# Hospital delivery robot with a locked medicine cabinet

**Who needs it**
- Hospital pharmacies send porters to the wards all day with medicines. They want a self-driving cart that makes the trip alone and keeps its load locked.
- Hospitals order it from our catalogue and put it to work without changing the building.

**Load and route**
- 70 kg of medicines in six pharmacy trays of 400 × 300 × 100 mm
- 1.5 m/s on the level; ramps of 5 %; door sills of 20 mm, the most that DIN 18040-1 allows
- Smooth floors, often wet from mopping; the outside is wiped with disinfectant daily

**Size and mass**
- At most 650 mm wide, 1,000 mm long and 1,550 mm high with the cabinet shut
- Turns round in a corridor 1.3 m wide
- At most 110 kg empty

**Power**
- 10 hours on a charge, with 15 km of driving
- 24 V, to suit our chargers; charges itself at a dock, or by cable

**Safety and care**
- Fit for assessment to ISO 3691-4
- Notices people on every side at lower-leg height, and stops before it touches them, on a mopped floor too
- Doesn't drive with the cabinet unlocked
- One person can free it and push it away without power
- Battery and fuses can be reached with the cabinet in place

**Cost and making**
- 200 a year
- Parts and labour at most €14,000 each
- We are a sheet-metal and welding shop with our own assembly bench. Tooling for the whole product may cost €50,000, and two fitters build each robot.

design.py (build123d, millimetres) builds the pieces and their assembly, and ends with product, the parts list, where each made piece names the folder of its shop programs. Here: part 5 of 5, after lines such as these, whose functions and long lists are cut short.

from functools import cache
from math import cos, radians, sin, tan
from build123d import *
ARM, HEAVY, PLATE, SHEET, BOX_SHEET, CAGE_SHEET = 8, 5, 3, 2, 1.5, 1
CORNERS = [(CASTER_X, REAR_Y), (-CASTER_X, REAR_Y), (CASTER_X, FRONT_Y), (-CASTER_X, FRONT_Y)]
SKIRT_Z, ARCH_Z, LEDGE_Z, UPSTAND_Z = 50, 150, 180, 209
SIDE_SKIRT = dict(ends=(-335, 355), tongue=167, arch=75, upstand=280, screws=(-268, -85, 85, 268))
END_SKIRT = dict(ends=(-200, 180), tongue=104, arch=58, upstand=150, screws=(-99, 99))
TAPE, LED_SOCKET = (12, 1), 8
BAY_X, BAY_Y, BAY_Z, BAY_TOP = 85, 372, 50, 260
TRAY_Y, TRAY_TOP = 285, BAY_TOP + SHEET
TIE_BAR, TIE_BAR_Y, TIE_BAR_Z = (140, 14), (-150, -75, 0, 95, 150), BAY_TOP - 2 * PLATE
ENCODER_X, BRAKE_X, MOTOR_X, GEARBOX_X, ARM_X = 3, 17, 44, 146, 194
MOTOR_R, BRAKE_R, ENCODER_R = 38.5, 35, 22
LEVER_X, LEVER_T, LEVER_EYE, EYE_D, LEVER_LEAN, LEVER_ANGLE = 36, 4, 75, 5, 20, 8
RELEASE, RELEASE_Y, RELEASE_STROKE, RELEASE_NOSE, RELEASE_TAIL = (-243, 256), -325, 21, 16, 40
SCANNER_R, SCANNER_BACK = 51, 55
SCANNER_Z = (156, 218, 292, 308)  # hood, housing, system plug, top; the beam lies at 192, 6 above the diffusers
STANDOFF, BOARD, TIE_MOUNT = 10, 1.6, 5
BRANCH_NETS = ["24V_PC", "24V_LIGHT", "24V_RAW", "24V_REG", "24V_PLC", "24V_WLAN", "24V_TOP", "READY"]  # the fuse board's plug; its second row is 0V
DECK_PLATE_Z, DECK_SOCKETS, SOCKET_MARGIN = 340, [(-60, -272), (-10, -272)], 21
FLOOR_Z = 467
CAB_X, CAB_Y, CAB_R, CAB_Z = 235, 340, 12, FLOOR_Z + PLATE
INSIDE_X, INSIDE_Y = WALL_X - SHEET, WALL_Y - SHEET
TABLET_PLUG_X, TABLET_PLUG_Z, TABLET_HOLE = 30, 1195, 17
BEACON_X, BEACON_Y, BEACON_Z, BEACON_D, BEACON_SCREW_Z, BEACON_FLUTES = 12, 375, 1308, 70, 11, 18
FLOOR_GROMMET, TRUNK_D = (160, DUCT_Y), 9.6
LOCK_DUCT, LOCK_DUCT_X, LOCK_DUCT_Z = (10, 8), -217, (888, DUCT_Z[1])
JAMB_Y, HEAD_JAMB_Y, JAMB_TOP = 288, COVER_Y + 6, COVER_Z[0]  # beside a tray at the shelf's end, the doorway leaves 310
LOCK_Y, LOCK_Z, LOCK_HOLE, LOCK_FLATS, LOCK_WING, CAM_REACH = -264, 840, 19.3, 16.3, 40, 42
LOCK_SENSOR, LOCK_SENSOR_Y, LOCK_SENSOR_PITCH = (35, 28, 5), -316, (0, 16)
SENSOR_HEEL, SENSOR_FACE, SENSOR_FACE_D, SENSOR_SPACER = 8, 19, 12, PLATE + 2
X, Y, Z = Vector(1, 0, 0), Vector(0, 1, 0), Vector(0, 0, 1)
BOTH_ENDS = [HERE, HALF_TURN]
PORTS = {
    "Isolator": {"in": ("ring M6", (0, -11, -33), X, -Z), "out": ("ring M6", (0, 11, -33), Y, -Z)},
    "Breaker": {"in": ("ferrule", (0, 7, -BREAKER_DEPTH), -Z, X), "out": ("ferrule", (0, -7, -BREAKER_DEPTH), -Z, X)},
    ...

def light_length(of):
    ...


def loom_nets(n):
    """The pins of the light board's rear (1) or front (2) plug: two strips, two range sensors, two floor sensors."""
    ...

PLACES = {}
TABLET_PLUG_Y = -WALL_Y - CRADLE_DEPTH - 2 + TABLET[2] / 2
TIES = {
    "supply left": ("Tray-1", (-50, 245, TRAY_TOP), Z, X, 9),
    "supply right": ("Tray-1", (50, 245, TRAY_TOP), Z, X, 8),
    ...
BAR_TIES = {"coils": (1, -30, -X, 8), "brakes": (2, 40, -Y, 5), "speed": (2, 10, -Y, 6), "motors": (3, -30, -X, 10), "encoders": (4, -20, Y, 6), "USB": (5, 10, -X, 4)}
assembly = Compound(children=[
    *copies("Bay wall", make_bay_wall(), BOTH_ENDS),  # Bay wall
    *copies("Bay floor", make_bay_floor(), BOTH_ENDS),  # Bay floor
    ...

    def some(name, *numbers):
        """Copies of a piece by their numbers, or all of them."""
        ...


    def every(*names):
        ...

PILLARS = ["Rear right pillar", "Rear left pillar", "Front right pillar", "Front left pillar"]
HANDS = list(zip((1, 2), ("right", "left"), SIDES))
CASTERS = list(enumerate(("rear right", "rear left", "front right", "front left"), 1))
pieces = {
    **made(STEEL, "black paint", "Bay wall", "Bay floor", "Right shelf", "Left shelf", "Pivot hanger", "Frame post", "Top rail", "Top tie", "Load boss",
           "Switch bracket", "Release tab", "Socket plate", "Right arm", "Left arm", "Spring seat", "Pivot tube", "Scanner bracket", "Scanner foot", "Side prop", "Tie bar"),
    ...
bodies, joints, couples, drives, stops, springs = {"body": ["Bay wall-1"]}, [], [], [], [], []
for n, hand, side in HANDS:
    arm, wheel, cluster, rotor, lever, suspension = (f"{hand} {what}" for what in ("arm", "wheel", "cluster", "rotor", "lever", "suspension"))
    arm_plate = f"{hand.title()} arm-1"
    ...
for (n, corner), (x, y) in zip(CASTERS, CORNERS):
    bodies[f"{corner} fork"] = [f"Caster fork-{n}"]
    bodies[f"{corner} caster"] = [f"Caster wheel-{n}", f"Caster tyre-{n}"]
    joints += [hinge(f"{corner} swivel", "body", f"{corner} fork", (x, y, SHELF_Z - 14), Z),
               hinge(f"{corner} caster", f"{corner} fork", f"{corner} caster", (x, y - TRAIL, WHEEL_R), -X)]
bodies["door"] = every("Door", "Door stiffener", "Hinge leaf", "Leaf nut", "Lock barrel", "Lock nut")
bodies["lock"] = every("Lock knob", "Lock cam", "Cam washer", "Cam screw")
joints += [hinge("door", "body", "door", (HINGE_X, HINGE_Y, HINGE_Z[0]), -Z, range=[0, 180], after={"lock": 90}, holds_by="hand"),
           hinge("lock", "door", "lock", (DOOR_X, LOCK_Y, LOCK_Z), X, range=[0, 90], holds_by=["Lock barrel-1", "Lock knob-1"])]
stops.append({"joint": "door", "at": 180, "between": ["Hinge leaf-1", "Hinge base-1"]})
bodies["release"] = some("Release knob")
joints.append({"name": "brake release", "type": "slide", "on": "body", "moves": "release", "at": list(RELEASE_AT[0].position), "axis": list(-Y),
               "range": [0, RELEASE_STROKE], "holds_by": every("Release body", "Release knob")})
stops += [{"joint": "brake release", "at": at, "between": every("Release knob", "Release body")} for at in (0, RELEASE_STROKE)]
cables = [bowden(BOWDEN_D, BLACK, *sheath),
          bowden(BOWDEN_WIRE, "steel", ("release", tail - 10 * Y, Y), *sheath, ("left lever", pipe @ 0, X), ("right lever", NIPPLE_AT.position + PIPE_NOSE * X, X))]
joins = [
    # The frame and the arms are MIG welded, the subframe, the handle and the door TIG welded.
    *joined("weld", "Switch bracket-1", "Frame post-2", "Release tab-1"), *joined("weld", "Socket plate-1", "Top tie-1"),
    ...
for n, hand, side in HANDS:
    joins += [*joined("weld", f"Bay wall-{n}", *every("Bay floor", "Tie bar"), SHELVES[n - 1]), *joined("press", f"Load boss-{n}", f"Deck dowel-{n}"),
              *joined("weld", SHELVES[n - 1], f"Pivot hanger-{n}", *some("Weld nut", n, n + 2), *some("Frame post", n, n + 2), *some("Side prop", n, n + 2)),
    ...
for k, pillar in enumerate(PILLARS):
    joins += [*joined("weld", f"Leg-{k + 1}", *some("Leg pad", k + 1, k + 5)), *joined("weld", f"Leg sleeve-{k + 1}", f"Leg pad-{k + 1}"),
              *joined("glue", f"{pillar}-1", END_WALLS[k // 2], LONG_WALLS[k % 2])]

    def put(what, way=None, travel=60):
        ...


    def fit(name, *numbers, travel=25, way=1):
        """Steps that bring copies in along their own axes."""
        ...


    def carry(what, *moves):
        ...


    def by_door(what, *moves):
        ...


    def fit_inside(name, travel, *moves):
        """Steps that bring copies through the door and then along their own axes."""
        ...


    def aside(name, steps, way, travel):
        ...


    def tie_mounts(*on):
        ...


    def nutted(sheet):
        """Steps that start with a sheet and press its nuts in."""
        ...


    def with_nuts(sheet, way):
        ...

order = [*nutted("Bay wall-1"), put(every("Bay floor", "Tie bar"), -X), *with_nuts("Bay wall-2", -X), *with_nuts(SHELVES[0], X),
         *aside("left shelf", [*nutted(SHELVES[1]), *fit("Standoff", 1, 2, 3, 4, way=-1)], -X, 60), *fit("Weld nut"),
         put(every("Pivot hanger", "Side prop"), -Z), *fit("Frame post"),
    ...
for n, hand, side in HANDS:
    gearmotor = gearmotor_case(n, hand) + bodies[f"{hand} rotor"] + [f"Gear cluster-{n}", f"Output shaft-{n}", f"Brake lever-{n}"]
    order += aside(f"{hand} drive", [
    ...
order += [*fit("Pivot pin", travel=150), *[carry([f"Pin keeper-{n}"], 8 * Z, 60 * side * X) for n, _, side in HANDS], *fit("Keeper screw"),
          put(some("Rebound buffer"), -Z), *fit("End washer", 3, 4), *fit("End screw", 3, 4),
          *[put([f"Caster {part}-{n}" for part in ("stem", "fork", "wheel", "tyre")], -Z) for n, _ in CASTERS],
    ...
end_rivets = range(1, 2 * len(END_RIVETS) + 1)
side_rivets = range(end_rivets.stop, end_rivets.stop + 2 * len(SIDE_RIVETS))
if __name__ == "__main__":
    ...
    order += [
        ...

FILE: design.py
        *aside("cabinet", [
            put("Cabinet floor-1"), *fit("Floor pilot", way=-1), *tie_mounts("Cabinet floor-1"), put(some("Goods bar", 1, 2), Z),
            *aside("control wall", [
                put("Rear wall-1"), put("Sensor duct-1", Y), *tie_mounts("Rear wall-1"),
                put(every("Stop switch", "Stop mushroom"), -Y), put(every("Reset switch", "Reset cap"), -Y), put(every("Send switch", "Send cap"), -Y), *fit("Switch nut", travel=50),
                *fit("Tablet grommet"), *fit("Tablet holder"), *fit("Tablet screw"), put(every("Tablet", "Tablet screen"), -Y), put("Tablet plug-1", Z, 15)], Z, 60),
            *aside("camera wall", [
                put("Front wall-1"), *tie_mounts("Front wall-1"),
                *fit("Depth camera", 2), *fit("Camera screw", 3, 4), put("Mast block-1", Y), *fit("Mast screw")], Z, 60),
            *fit("Wall rivet", *end_rivets), put(some("Bumper"), -Z), *fit("Bumper screw"), put(some("Runner", 1, 2), Y), put(some("Runner", 3, 4), -Y),
            *[{"group": f"shelf {n}", "steps": [put(f"Goods shelf-{n}"), put(f"Goods bar-{n + 2}", -Z)]} for n in (1, 2)],
            *[carry([f"@shelf {n}"], 30 * Z, 450 * X) for n in (1, 2)], *fit("Shelf rivet"),
            *aside("junction wall", [put("Side wall-1"), *with_nuts("Shelf bracket-1", -X), *with_nuts("Shelf bracket-2", -X),
                                     put(every("Junction box", "Cable duct", "Cover ledge"), -X), *fit("Wall screw"), *tie_mounts("Side wall-1")], X, 90),
            *aside("doorway", [put("Door frame-1"), *fit("Sensor stud", way=-1), *fit("Sensor spacer"), *fit("Lock sensor"), *fit("Sensor nut")], -X, 60), *fit("Wall rivet", *side_rivets),
            *[put(f"{pillar}-1", (x, y, 0)) for pillar, (x, y) in zip(PILLARS, CORNERS)],
            *[{"group": f"bracket {n}", "steps": nutted(f"Corner bracket-{n}") + ([] if n % 2 else fit("Cover stud", n - 1, n, way=-1))} for n in range(1, 5)],
            *[carry([f"@bracket {n}"], Vector(-x / 4, -y / 4), 250 * Z) for n, (x, y) in enumerate(CORNERS, 1)], *fit("Pillar screw"), *fit("Bracket screw"),
            *aside("handle", [put("Handle-1"), put(some("Handle plate"), Y)], -Y, 40), *fit("Handle screw"), by_door(some("Handle nut"), 110 * Y, -15 * Z),
            put(some("Hinge base"), -X), by_door(some("Hinge screw"), 25 * X, -100 * Y), put("Door gasket-1", -X)], Z, 60),
        # The deck bolts are driven straight down through the open top.
        *fit("Deck washer", travel=800), *fit("Deck bolt", travel=940),
        put("Roof-1", Z, 70), *fit("Mast", travel=40), put(every("Beacon base", "Beacon lens", "Beacon cap"), Z), *fit("Set screw"), *fit("Beacon screw", travel=30),
        by_door(some("Floor grommet"), 60 * Z), *fit_inside("Hole plug", 30), *fit_inside("Cover spacer", 15),
        {"group": "rear cover", "steps": nutted("Control cover-1")}, by_door(["@rear cover"], 100 * Y, -75 * Z),
        {"group": "front cover", "steps": nutted("Camera cover-1")}, by_door(["@front cover"], -100 * Y, -75 * Z),
        by_door(["Side cover-1"], -20 * X, -75 * Z), *fit_inside("Cover screw", 15), *fit_inside("Junction screw", 15), *fit_inside("Flange screw", 15, -20 * Z),
        {"group": "door leaf", "steps": [put("Door-1"), put("Door stiffener-1", X), put(some("Hinge leaf"), -X), *fit("Leaf nut"),
                                         put(every("Lock barrel", "Lock knob"), -X), *fit("Lock nut"), *fit("Lock cam"), *fit("Cam washer"), *fit("Cam screw")]},
        carry(["@door leaf"], 20 * Y, -60 * X) | {"turn": {"at": [-INSIDE_X, -JAMB_Y, LOCK_Z], "axis": list(Z), "angle": 3}},
        *fit("Hinge pin", travel=50), *fit("Screw cap"),
    ]

    # ------------------------------------------------------------ Wiring

    # BAT+, ISO+, 24V   55 Ah pack, 21 to 29.4 V, through the isolator and the 25 A breaker to the distribution block and the fuse board,
    #                   all in 6 mm2 (Battery leads, links, Fuse board feed)
    # 24V_DRIVE         18 A, through both contactors in series to the motor controller (links); motors 2 x 9 A, limited to 20 A for 2 s (Motor leads).
    #                   From 31 V the controller's chopper turns up to 245 W of braking into the resistor (Resistor leads), 190 J a stop.
    #                   With the contactors open, 470 ohm keep its capacitors charged (Precharge link): 0.5 W at most, which moves nothing.
    # ON                the pack's voltage, 10 A, with a suppressor; from the fuse board through the rocker switch (Switch loom) to three fused
    #                   branches whose loads take 36 V (Supply loom): 24V_PC 3 A; 24V_LIGHT 2 A; 24V_RAW 5 A to the converter
    # 24V_REG           24 V 6 A from the converter, back to three fused branches (Supply loom): 24V_PLC 3 A, which also feeds scanners,
    #                   contactors and brakes; 24V_WLAN 1 A; 24V_TOP 1 A for the cabinet (Deck leads)
    # 12V_LED, +5V      2 A and 1 A, from the light board's converters to the strips, and to the range and floor sensors (Rear loom, Front loom)
    # INLET, DOCK       charging, 8 A, each with a 10 A fuse (Switch loom, Dock leads)
    # Safety PLC        in: both scanners (scanner cables); the encoders' second tracks (Speed leads); the contactors' mirror contacts, EDM (Brakes and coils);
    #                   the stop button's two channels, reset, send, the door's lock (Buttons, Cabinet trunk, Deck leads);
    #                   READY, which the charger's plug shorts and the brake release breaks (Switch loom, Supply loom).
    #                   out: the scanners' field sets, by speed and direction; ENABLE, both contactors, both brakes (Brakes and coils); beacon.
    #                   A stop takes ENABLE away, so that the controller brakes, and then drops the contactors and lets the brakes close (category 1).
    #                   It drives only while READY and LOCKED are high, and resets only if EDM shows both contactors open.
    # Motor controller  in: both encoders (Encoder leads), the computer by USB; its logic and the encoders stay alive on 24V_PLC through a stop
    # Light board       four LED strips, eight sensors (Rear loom, Front loom), loudspeaker, the computer by a serial link
    # Computer          both cameras by USB, both scanners' data, the pack's data, the access point by Ethernet
    # The wires' amps are their highest. In 10 hours at their ratings, lights on, the electronics take 780 Wh, the brakes 71, the converters' losses 50,
    # and 20 km of driving 275: 1176 Wh. Nine tenths of the pack, at its mean of 25.2 V, are 1247.

    OPEN_BAY, ON_TRAY, BATTERY_IN, SKIRTS_ON, IN_CABINET = "Plate screw-4", "Sensor screw-16", "Plate screw-2", "Skirt screw-12", "Deck bolt-4"

    def end(copy, kind, at, out, row=X, **more):
        """A wire end, given in its piece's coordinates."""
        name, _, n = copy.rpartition("-")
        plane = Plane(PLACES[name][int(n) - 1])
        at, out, row = (plane.from_local_coords(Vector(v)) for v in (at, out, row))
        return {"on": copy, "by": kind, "at": list(at), "out": list(out - plane.origin), "row": list(row - plane.origin), **more}

    def port(unit, name, n=1, **more):
        return end(f"{unit}-{n}", *PORTS[unit][name], **more)

    def header(board, ref, **more):
        return {"board": f"{board} board-1", "ref": ref, **more}

    def harness(name, ends, runs, wires=(), cables=(), after=ON_TRAY, holds=()):
        named = {stop for run in runs for stop in (run["via"] if isinstance(run, dict) else run) if isinstance(stop, str)}
        ties = {tie: {"tie": f"Tie mount-{n}", "at": list(Vector(point) + face * (TIE_MOUNT + d / 2)), "along": list(run)}
                for n, (tie, (_, point, face, run, d)) in enumerate(TIES.items(), 1) if tie in named}
        ties |= {tie: {"tie": f"Tie bar-{n}", "at": [x, TIE_BAR_Y[n - 1], TIE_BAR_Z - d / 2], "along": list(run)} for tie, (n, x, run, d) in BAR_TIES.items() if tie in named}
        return {"name": name, "after": after, "ends": ends, "holds": ties | dict(holds), "runs": runs, "wires": list(wires), "cables": list(cables)}

    def inline(out, mates):
        """One half of the plug pair on the tray that feeds the deck socket."""
        return {"on": "Tray-1", "by": "Micro-Fit 2x1", "at": [DECK_SOCKETS[0][0], -215, TRAY_TOP + 7], "out": list(out), "row": list(X), "mates": mates}

    def twisted(*via):
        return {"via": list(via), "cover": "twisted"}

    def sleeved(*via):
        return {"via": list(via), "cover": "braid"}

    def wires(a, b, size, amps, nets, colours, first=(1, 1)):
        """Wires between neighbouring pins of two ends."""
        return [[net, f"{a}.{first[0] + k}", f"{b}.{first[1] + k}", f"{size} {colour}", amps] for k, (net, colour) in enumerate(zip(nets, colours))]

    def cable(kind, d, a, b, nets, amps, skip=0, poles=range(1, 11)):
        """At its first end, the cable's pins come after those that it skips."""
        return {"kind": kind, "d": d, "from": a, "to": b, "cores": [[net, str(skip + pin), str(pin), colour, amps] for net, pin, colour in zip(nets, poles, CODE)]}

    def link(name, a, b, net, colour, *way):
        return harness(name, {"a": a, "b": b}, [["a", *way, "b"]], wires("a", "b", "6 mm2 flex", 22, [net], [colour]))

    def patch(name, kind, a, b, *way, **more):
        return harness(name, {"a": a, "b": b}, [["a", *way, "b"]], cables=[{"kind": kind, "d": 4, "from": "a", "to": "b", "amps": 0.5}], **more)

    def radial(copy, r, z, angle):
        """A lead that leaves a round part of a gearmotor."""
        way = X.rotate(Axis.Z, angle)
        return end(copy, "lead", way * r + z * Z, way, Z)

    def scanner(n, name, *runs):
        ends = {"scanner": end(f"Scanner cap-{n}", "lead", (-SCANNER_BACK, 0, SCANNER_Z[2] + 7), -X, Y),
                "plc": port("Safety PLC", name, keyed="coding pins"), "data": port("Computer", name, keyed="marker sleeves")}
        return harness(f"{name.title()} scanner cables", ends, list(runs), cables=[
            cable("8x0.25 cable", 6, "scanner", "plc", ["0V", "24V_PLC", f"OSSD{n}A", f"OSSD{n}B", *(f"FIELD{n}{line}" for line in ("A1", "A2", "B1", "B2"))], 0.3),
            cable("2x0.14 screened cable", 4, "scanner", "data", [f"SCAN{n}+", f"SCAN{n}-"], 0.05, skip=8)])

    def light_loom(n, name, guard, other, *to_tray):
        """Both strips are fed at the corner guard, where their leads are taped down under the scanners' beam."""
        def at(x, y, z):
            return list((BOTH_ENDS[n - 1] * Pos(x, y, z)).position)

        side, short = (light_length(of) / 2 + LED_SOCKET for of in (SIDE_SKIRT, END_SKIRT))
        ends = {"side": end(f"Side LED strip-{3 - n}", "JST PA 3", (0, 3.6, side), Z, keyed="by length", after=SKIRTS_ON),
                "end": end(f"End LED strip-{n}", "JST PA 3", (0, 3.6, -short), -Z, keyed="by length", after=SKIRTS_ON),
                "sonar 1": end(f"Ultrasonic sensor-{2 * n - 1}", "lead", (-20, 11, 5), Y), "sonar 2": end(f"Ultrasonic sensor-{2 * n}", "lead", (20, 11, 5), Y),
                "floor 1": end(f"Infrared sensor-{2 * n - 1}", "lead", (0, 13, 5), Y), "floor 2": end(f"Infrared sensor-{2 * n}", "lead", (0, 13, 5), Y)}
        middle, guard, other = f"{name} loom", f"{name} {guard}", f"{name} {other}"
        runs = [sleeved("board", *to_tray, middle),
                sleeved(middle, 260, at(-35, -300, 235), at(-BAY_X, -305, 226), at(-118, -303, 205), at(-124, -314, 174), guard),
                sleeved(middle, 260, at(35, -300, 235), at(BAY_X, -305, 226), at(118, -303, 205), at(124, -314, 174), other),
                [other, 60, at(136, -370, 167), "sonar 1"], [other, 55, at(120, -370, 167), "floor 1"],
                [guard, 60, at(-136, -370, 167), "sonar 2"], [guard, 55, at(-120, -370, 167), "floor 2"],
                sleeved(guard, 108, at(-146, -362, 178), at(-180, -370, 184), "tape"), ["tape", 52, at(-226, -392, 183), "end"], ["tape", 50, at(-240, -376, 183), "side"]]
        tape = {"by": "tape", "on": f"Corner guard-{n}", "at": at(-212, -378, LEDGE_Z + 2.5), "along": at(-1, 0, 0), "after": SKIRTS_ON}
        return harness(f"{name.title()} loom", {"board": header("Light", f"J{n + 1}", keyed="by length"), **ends}, runs, holds={"tape": tape}, wires=[
            wire for k, to in enumerate(ends) for wire in wires("board", to, "0.25 mm2", 0.4, loom_nets(n)[3 * k:], (*POWER, "white"), (3 * k + 1, 1))])

    POWER = ("red", "black")
    CODE = ("white", "brown", "green", "yellow", "grey", "pink", "blue", "red", "black", "violet")  # DIN 47100
    DECK_NETS = ["TEST_A", "STOP_A", "TEST_B", "STOP_B", "RESET", "SEND", "BEACON", "LOCKED", "24V_TOP", "0V"]  # the deck socket's pins, from 1
    BRANCHES = [("computer", 1, 0.5, 1.2), ("lights", 1, 0.5, 0.9), ("converter", 1, 0.75, 2.9), ("converter", 3, 0.75, 2.4),
                ("plc", 1, 0.5, 1.9), ("wlan", 1, 0.5, 0.2), ("top", 1, 0.5, 0.4)]  # end, its plus pin, mm2, amps

    harnesses = [
        # Their loop behind the tray pays out as the battery is drawn.
        harness("Battery leads", {"pack": port("Battery socket", "power"), "plus": port("Isolator", "in"), "minus": port("Distribution block", "minus1")},
                [["pack", 285, [0, -283, 215], [0, -292, 245], [-15, -335, 272], [-70, -362, 280], [-130, -374, 266], "plus"],
                 ["pack", 360, [6, -280, 215], [8, -290, 247], [10, -318, 272], [-20, -318, 290], [-70, -300, 288], [-150, -255, 275], "minus"]],
                [["BAT+", "pack.1", "plus.1", "6 mm2 flex red", 25], ["0V", "pack.2", "minus.1", "6 mm2 flex black", 25]], after=BATTERY_IN),
        link("Isolator link", port("Isolator", "out"), port("Breaker", "in"), "ISO+", "red", 125, [-158, -342, 322], [-130, -335, 322], [-114, -342, 304]),
        link("Breaker link", port("Breaker", "out"), port("Distribution block", "plus1"), "24V", "red", 165, [-114, -335, 278], [-112, -270, 262], [-112, -246, 242]),
        link("Contactor feed", port("Distribution block", "plus3"), port("Contactor", "in"), "24V", "red", 100, [-112, -217, 255], [-112, -198, 274]),
        link("Contactor link", port("Contactor", "out"), port("Contactor", "in", 2), "24V_K1", "red", 85, [-168, -155, 279]),
        link("Controller plus", port("Contactor", "out", 2), port("Motor controller", "plus"), "24V_DRIVE", "red", 145, [-113, -110, 272], [-117, -80, 245], [-120, -52, 220]),
        link("Controller minus", port("Distribution block", "minus3"), port("Motor controller", "minus"), "0V", "black",
             225, [-180, -214, 240], [-192, -190, 238], [-190, -110, 228], [-170, -62, 218]),
        link("Precharge link", port("Precharge resistor", "out"), port("Motor controller", "precharge"), "24V_DRIVE", "red", 105, [-145, -78, 236]),
        harness("Fuse board feed", {"plus": port("Distribution block", "plus2"), "minus": port("Distribution block", "minus2"), "board": header("Fuse", "J1", out=list(-Y))},
                [["plus", 200, [-104, -225, 262], [-92, -180, 258], "feed 1"], ["minus", 265, [-150, -228, 275], [-100, -215, 285], [-90, -150, 265], "feed 1"],
                 ["feed 1", 190, "feed 2", 170, [-120, 132, 246], [-160, 148, 222], [-169, 160, 188], "board"]],
                [["24V", "plus.1", "board.1", "6 mm2 flex red", 8], ["0V", "minus.1", "board.2", "6 mm2 flex black", 8]]),
        # The charger's plug bridges the inlet's third pole to 0V.
        harness("Switch loom", {"rocker": end("Rocker switch-1", "spade 4.8", (0, 0, -17), -Z, Y, pitch=7), "inlet": end("Charging inlet-1", "solder", (0, 0, -22), -Z, pitch=6),
                                "release": end("Release body-1", "lead", (0, 5.25, 6 - RELEASE_TAIL), Y, Z), "board": header("Fuse", "J3"), "inhibit": header("Fuse", "J5")},
                [["rocker", 45, "switch post"], ["inlet", 80, [-152, -340, 236], [-170, -326, 250], "switch post"], ["release", 110, [-236, -280, 288], [-212, -250, 306], "switch 1"],
                 sleeved("switch post", 115, [-190, -268, 282], "switch 1", 135, "switch 2", 135, "switch 3", 135, "switch 4", 175, [-172, 218, 280], "board"),
                 ["switch 4", 170, [-180, 200, 280], [-152, 202, 215], "inhibit"]],
                wires("rocker", "board", "AWG16 silicone", 4.5, ["ON", "SWITCH"], ("orange", "red")) + wires("inlet", "board", "AWG16 silicone", 8, ["INLET", "0V"], POWER, (1, 3))
                + wires("inlet", "inhibit", "0.25 mm2", 0.02, ["INHIBIT"], CODE, (3, 1)) + wires("release", "inhibit", "0.25 mm2", 0.02, ["INHIBIT", "READY"], CODE, (1, 2))),
        harness("Dock leads", {"board": header("Fuse", "J2"), **{pole: end(f"Contact screw-{n}", "ring M6", (0, 0, 0), Y, Z) for n, pole in enumerate(("plus", "minus"), 1)}},
                [["plus", 95, [-45, 352, 116], "dock"], ["minus", 145, [5, 352, 110], [-55, 335, 112], "dock"],
                 ["dock", 195, [-62, 322, 196], [-BAY_X, 312, 215], [-130, 296, 224], "board"]],
                [["DOCK", "plus.1", "board.1", "AWG16 silicone red", 8], ["0V", "minus.1", "board.2", "AWG16 silicone black", 8]], after=OPEN_BAY),
        harness("Supply loom", {"board": header("Fuse", "J4"), "converter": port("Converter", "power"), "computer": port("Computer", "power"), "plc": port("Safety PLC", "supply"),
                                "wlan": port("Access point", "power"), "lights": header("Light", "J1"), "top": inline(Y, "Deck leads.top")},
                [sleeved("board", 135, [-104, 247, 255], [-82, 245, 276], "supply left", 105, "supply right", 185, [92, 222, 270], [95, 160, 254], "supply front", 155, "supply rear"),
                 ["supply left", 105, [-26, 232, 274], [-38, 200, 272], "supply lights", 145, [-40, 100, 285], [-33, 60, 306], "lights"],
                 ["supply right", 130, [110, 247, 258], "converter"],
                 ["supply right", 275, [105, 236, 268], [160, 200, 215], [168, 130, 176], "computer"],
                 ["supply rear", 185, [96, -125, 266], [92, -172, 296], "plc"],
                 ["supply rear", 130, [92, -100, 262], [72, -128, 272], "supply over", 85, [0, -128, 272], [-18, -134, 279], "wlan"],
                 ["supply over", 130, [-40, -134, 268], "supply deck", 41, "top"]],
                [wire for k, (net, (to, pin, size, amps)) in enumerate(zip(BRANCH_NETS, BRANCHES), 1)
                 for wire in ([net, f"board.{k}", f"{to}.{pin}", f"{size} mm2 red", amps], ["0V", f"board.{k + len(BRANCH_NETS)}", f"{to}.{pin + 1}", f"{size} mm2 black", amps])]
                + wires("board", "plc", "0.5 mm2", 0.02, ["READY"], ["brown"], (len(BRANCH_NETS), 3))),
        # The socket comes with its leads. They pass its hole and its nut with the small plug on; the PLC's screw plug goes on afterwards, in the open.
        harness("Deck leads", {"socket": end("Deck socket-1", "lead", (0, 0, -16), -Z), "top": inline(-Y, "Supply loom.top"),
                               "signals": port("Safety PLC", "deck", keyed="coding pins", fitted_in_place=True)},
                [["top", 90, [-60, -255, 285], "socket"], sleeved("signals", 170, [95, -268, 298], [50, -280, 272], [10, -264, 270], "deck", 85, [-54, -270, 288], "socket")],
                wires("top", "socket", "0.25 mm2", 0.4, DECK_NETS[-2:], POWER, (1, 9)) + wires("signals", "socket", "0.25 mm2", 0.1, DECK_NETS[:-2], CODE)),
        harness("Resistor leads", {"a": end("Braking resistor-1", "lead", (0, -16, 16), Z), "b": port("Motor controller", "chopper", pitch=8)},
                [["a", 105, [-171, 80, 214], [-168, 55, 220], "b"]], wires("a", "b", "1.5 mm2 silicone", 8, ["24V_DRIVE", "CHOPPER"], ("red", "white"))),
        harness("Motor leads", {"controller": port("Motor controller", "motors", pitch=10), **{hand: radial(f"Motor stator-{n}", MOTOR_R, MOTOR_X + 16, 0) for n, hand, _ in HANDS}},
                [["right", 203, [66, 10, 195], [25, 6, 240], "motors"], ["left", 203, [-38, -4, 178], [12, -10, 208], [0, -6, 243], "motors"],
                 ["motors", 145, [-BAY_X, 0, 226], [-128, 0, 221], "controller"]],
                [wire for n, hand, _ in HANDS for wire in wires(hand, "controller", "2.5 mm2 silicone", 9, [f"M{n}+", f"M{n}-"], POWER, (1, 2 * n - 1))], after=OPEN_BAY),
        harness("Encoder leads", {"plug": port("Motor controller", "encoders"), **{hand: radial(f"Encoder-{n}", ENCODER_R, ENCODER_X + 7, -40 * side) for n, hand, side in HANDS}},
                [twisted("right", 218, [8, 52, 160], [0, 40, 215], [-12, 62, 247], "encoders"), twisted("left", 213, [-8, 52, 160], [-14, 40, 215], [-17, 62, 247], "encoders"),
                 sleeved("encoders", 220, [-35, 135, 238], [-BAY_X, 142, 218], [-118, 120, 195], "plug")],
                [wire for n, hand, _ in HANDS for wire in wires(hand, "plug", "0.14 mm2 flex", 0.05, ["5V_ENC", "0V", f"ENC{n}A", f"ENC{n}B"], (*POWER, "green", "yellow"), (1, 4 * n - 3))], after=OPEN_BAY),
        harness("Speed leads", {"plc": port("Safety PLC", "speed", keyed="coding pins"), **{hand: radial(f"Encoder-{n}", ENCODER_R, ENCODER_X + 7, 40 * side) for n, hand, side in HANDS}},
                [*(twisted(hand, 195, [8 * side, -46, 156], [4 + 5 * side, -28, 208], [9 + 3 * side, -42, 244], "speed") for _, hand, side in HANDS),
                 sleeved("speed", 273, [19, -108, 236], [52, -144, 217], [BAY_X, -150, 213], [110, -146, 240], [111, -152, 296], "plc")],
                [wire for n, hand, _ in HANDS for wire in wires(hand, "plc", "0.25 mm2 flex", 0.05, ["24V_PLC", "0V", f"SPEED{n}A", f"SPEED{n}B"], (*POWER, "green", "yellow"), (1, 4 * n - 3))], after=OPEN_BAY),
        # A contactor's control terminals are A1, A2 and its mirror contact's 21, 22.
        harness("Brakes and coils", {"plc": port("Safety PLC", "drives"), **{f"coil {n}": port("Contactor", "control", n, pitch=7) for n in (1, 2)},
                                     "logic": port("Motor controller", "logic"), "resistor": port("Precharge resistor", "in"),
                                     **{hand: radial(f"Brake-{n}", BRAKE_R, BRAKE_X + 6, (40 + LEVER_LEAN) * side) for n, hand, side in HANDS}},
                [sleeved("plc", 255, [156, -160, 294], [138, -143, 255], [BAY_X, -143, 226], [48, -125, 242], "brakes"),
                 ["brakes", 185, [38, -44, 242], [34, -24, 206], [25, -44, 165], "right"], ["brakes", 200, [32, -44, 238], [14, -52, 202], [-22, -48, 172], "left"],
                 sleeved("plc", 260, [152, -162, 290], [130, -153, 250], [BAY_X, -155, 226], [30, -152, 248], "coils"),
                 ["coils", 165, [-78, -157, 226], [-94, -158, 240], [-105, -162, 268], [-132, -166, 270], "coil 1"],
                 ["coils", 165, [-78, -148, 228], [-94, -148, 240], [-105, -146, 268], [-132, -143, 270], "coil 2"],
                 ["coils", 155, [-78, -143, 222], [-93, -128, 222], [-102, -106, 230], [-120, -104, 230], "resistor"],
                 ["coils", 170, [-78, -147, 215], [-93, -130, 208], [-96, -104, 186], [-103, -88, 177], "logic"]],
                [wire for k, (to, net) in enumerate((("right", "BRAKE1"), ("left", "BRAKE2"), ("coil 1", "K1"), ("coil 2", "K2")))
                 for wire in wires("plc", to, "0.5 mm2 flex", 0.4, [net, "0V"], ("blue", "black"), (2 * k + 1, 1))]
                + [[net, a, b, f"0.5 mm2 flex {colour}", 0.1] for net, a, b, colour in (
                    ("EDM_TEST", "plc.9", "coil 1.3", "white"), ("EDM_LINK", "coil 1.4", "coil 2.3", "white"), ("EDM", "coil 2.4", "plc.10", "white"),
                    ("24V_PLC", "plc.11", "resistor.1", "red"), ("24V_PLC", "plc.12", "logic.1", "red"), ("ENABLE_A", "plc.13", "logic.2", "green"), ("ENABLE_B", "plc.14", "logic.3", "yellow"))],
                after=OPEN_BAY),
        scanner(1, "rear", ["scanner", 58, "scanner 7", 85, "plc"], ["scanner 7", 125, "scanner 6", 210, [208, -140, 275], [200, -125, 205], "data"]),
        scanner(2, "front", ["scanner", 115, "scanner 0", 115, "scanner 1", 115, "scanner 2", 135, [179, 279, 310], "scanner 3", 125, "scanner 4", 125, "scanner 5",
                             215, [180, -120, 312], [173, -180, 308], "plc"],
                ["scanner 5", 225, [185, -90, 280], [172, -120, 215], "data"]),
        patch("Controller USB", "USB cable", port("Computer", "controller"), port("Motor controller", "usb"),
              175, [125, 138, 205], [BAY_X, 146, 226], "USB", 235, [-BAY_X, 156, 226], [-135, 140, 200], after=OPEN_BAY),
        patch("Front camera USB", "USB cable", port("Depth camera", "usb"), port("Computer", "camera"),
              150, [35, 305, 160], "camera", 250, [52, 190, 208], [BAY_X, 157, 217], [145, 150, 198], after=OPEN_BAY),
        patch("Deck USB", "USB cable", port("Computer", "deck"), port("Deck coupler", "below"),
              215, [140, -122, 215], [108, -125, 285], [78, -155, 278], "deck camera", 155, [66, -245, 274], [20, -268, 281]),
        patch("Computer LAN", "Cat6", port("Computer", "lan"), port("Access point", "computer"), 240, [120, -116, 210], [108, -100, 275], [60, -105, 288], [25, -128, 282]),
        patch("PLC LAN", "Cat6", port("Safety PLC", "lan"), port("Access point", "plc"), 115, [126, -220, 312], [92, -217, 292]),
        # Its loop on the lid lets the battery come out far enough to be unplugged.
        harness("Battery data", {"a": port("Battery pack", "data", after=BATTERY_IN), "b": port("Computer", "battery")},
                [["a", 275, [22, -266, 201], [-30, -264, 200], [-52, -240, 200], [-30, -216, 200], [48, -212, 204], "battery loop",
                  101, "battery lid", 175, [66, -35, 216], [BAY_X, 0, 222], [102, 30, 221], "battery", 220, [97, 128, 205], [108, 146, 182], "b"]],
                cables=[cable("4x0.14 screened cable", 4.4, "a", "b", ["CAN_H", "CAN_L", "WAKE", "0V"], 0.05, poles=(7, 2, 9, 3))], after=OPEN_BAY),  # CiA 303-1
        harness("Light board link", {"a": port("Computer", "lights"), "b": header("Light", "J4")},
                [["a", 210, [180, 135, 215], [130, 178, 268], "serial", 190, [42, 150, 280], [36, 85, 312], [32, 55, 308], "b"]],
                cables=[cable("4x0.14 screened cable", 4.4, "a", "b", ["TX", "RX", "AUDIO", "0V"], 0.05)]),
        harness("Loudspeaker leads", {"a": end("Loudspeaker-1", "lead", (0, -28, 12), -Y), "b": header("Light", "J5")},
                [["a", 105, [20, 67, 277], [46, 58, 290], [44, 38, 299], "b"]], wires("a", "b", "0.25 mm2", 0.3, ["SPEAKER", "0V"], POWER)),
        light_loom(1, "rear", "left", "right", 225, [0, -72, 312], [0, -100, 262], [0, -135, 232]),
        light_loom(2, "front", "right", "left", 275, [0, 75, 312], [0, 155, 305], [0, 185, 262], [0, 215, 238]),
        harness("Cabinet trunk", {"plug": end("Deck socket-1", "M12 12", (0, 0, 14), Z), "usb": port("Deck coupler", "above"),
                                  "box": port("Junction box", "trunk", fitted_in_place=True), "eye": port("Depth camera", "usb", 2)},
                [["plug", 150, [-35, -264, 448], "trunk floor"], ["usb", 115, [0, -268, 438], "trunk floor"],
                 ["trunk floor", 170, [85, -250, 436], [128, -240, 416], "floor", 115, "duct 1"],
                 {"via": ["duct 1", 450, "duct 2"], "in": "Cable duct-1"}, ["duct 2", 145, [219, -200, 1048], "trunk wall", 120, [208, -58, 1025], "box"],
                 ["trunk wall", 130, "top camera 0", 130, "top camera 1", 130, "top camera 2", 155, [195, 308, 1024], "top camera 3", 180, [55, 295, 1065], [12, 285, 1086], "eye"]],
                cables=[cable("10x0.25 cable", 7, "plug", "box", DECK_NETS, 0.4), {"kind": "USB cable", "d": 4, "from": "usb", "to": "eye", "amps": 0.4}], after=IN_CABINET,
                holds={"floor": {"by": "Floor grommet-1", "at": [*FLOOR_GROMMET, FLOOR_Z + PLATE / 2], "along": list(Z), "after": "Floor grommet-1"}}),
        harness("Buttons", {"box": port("Junction box", "buttons", fitted_in_place=True), "stop": end("Stop switch-1", "ferrule", (0, 0, -42), -Z, pitch=5),
                            "sensor": end("Lock sensor-1", "lead", (SENSOR_FACE, -LOCK_SENSOR[1] / 2, LOCK_SENSOR[2] / 2), -Y, X),
                            **{name: end(f"{name.title()} switch-1", "ferrule", (0, 0, -36), -Z, pitch=10) for name in ("reset", "send")}},
                [["stop", 150, [-110, -274, 1140], [-85, -305, 1172], "buttons 1"], ["reset", 115, [-68, -280, 1138], [-62, -308, 1168], "buttons 1"],
                 ["send", 205, [162, -276, 1135], [200, -272, 1165], "buttons 3"],
                 ["sensor", 110, [-221, -302, 808], [-218, -326, 808], "lock 1"], {"via": ["lock 1", 150, *([LOCK_DUCT_X, LOCK_DUCT[1] / 2 - INSIDE_Y, z] for z in LOCK_DUCT_Z), "lock 2"], "in": "Sensor duct-1"},
                 ["lock 2", 102, "lock", 210, [-140, -326, 1172], "buttons 1"],
                 sleeved("buttons 1", 155, "buttons 2", 230, [195, -290, 1178], "buttons 3", 155, [210, -60, 1172], "box")],
                wires("stop", "box", "0.5 mm2", 0.1, DECK_NETS[:4], CODE) + wires("reset", "box", "0.5 mm2", 0.1, ["24V_TOP", "RESET"], ("red", "grey"), (1, 5))
                + wires("send", "box", "0.5 mm2", 0.1, ["24V_TOP", "SEND"], ("red", "pink"), (1, 7)),
                [cable("3x0.14 cable", 3.5, "box", "sensor", ["0V", "24V_TOP", "LOCKED"], 0.02, skip=8)], after=IN_CABINET,
                holds={f"lock {k}": {"by": "tape", "on": "Rear wall-1", "at": [LOCK_DUCT_X, 2 - INSIDE_Y, z], "along": list(Z)}
                       for k, z in enumerate((LOCK_DUCT_Z[0] - 22, LOCK_DUCT_Z[1] + 22), 1)}),
        patch("Tablet USB", "USB cable", {"on": "Tablet-1", "drawn": "Tablet plug-1", "by": "micro USB", "at": [TABLET_PLUG_X, TABLET_PLUG_Y + 3.5, TABLET_PLUG_Z], "out": list(Y)},
              port("Junction box", "tablet"), 350, [55, -295, 1200], [195, -282, 1212], "tablet", 210, [205, -25, 1205], after=IN_CABINET),
        harness("Beacon leads", {"a": end("Beacon base-1", "lead", (0, 0, 20), -Z), "b": port("Junction box", "beacon", fitted_in_place=True)},
                [sleeved("a", 330, [BEACON_X, BEACON_Y, 1172], [BEACON_X, 358, 1152], [BEACON_X, 330, 1152], [50, 315, 1156], "beacon 1", 215, [195, 290, 1148], "beacon 2", 125, "b")],
                wires("a", "b", "0.5 mm2", 0.1, ["BEACON", "0V"], ("blue", "black")), after="Beacon base-1"),
    ]

    def swivels(*angles):
        return {f"{corner} swivel": angle for (_, corner), angle in zip(CASTERS, angles)}

    product = {
        "name": "Hospital delivery robot",
        "yearly": 200,
        "pieces": pieces, "bodies": bodies, "joins": joins, "joints": joints, "stops": stops, "couples": couples, "springs": springs, "drives": drives,
        "rolls": {"along": [0, 1, 0], "wheels": [[f"{hand} wheel", f"Tread-{n}"] for n, hand, _ in HANDS] + [[f"{corner} caster", f"Caster tyre-{n}"] for n, corner in CASTERS]},
        "order": order,
        "cables": cables,
        "harnesses": harnesses,
        "tools": [{"on": "Cabinet floor-1", "at": [0, 0, CAB_Z], "payload_kg": 70}],
        "carries": [{"on": ["Cabinet floor-1"], "newtons": 400}, {"on": ["Goods shelf-1"], "newtons": 230}, {"on": ["Goods shelf-2"], "newtons": 230}],
        "spec": {"grams": 94000, "size": [580, 900, 1409], "volts": 24, "run_hours": 10},
        "show": [{"light": True, "seconds": 0.5}, {"move": {"roll": 900}, "seconds": 2},
                 {"move": {"right suspension": -5, "left suspension": -5, "roll": 1000}, "seconds": 0.4},
                 {"move": {"right suspension": 0, "left suspension": 0, "roll": 1100}, "seconds": 0.4},
                 {"move": {"lock": 90}, "seconds": 0.4}, {"move": {"door": 120}, "seconds": 1.2}, {"move": {"door": 0}, "seconds": 1}, {"move": {"lock": 0}, "seconds": 0.4},
                 {"move": {**swivels(180, -180, 180, -180), "roll": 950}, "seconds": 0.8}, {"move": {"roll": 0}, "seconds": 1.8}],
    }
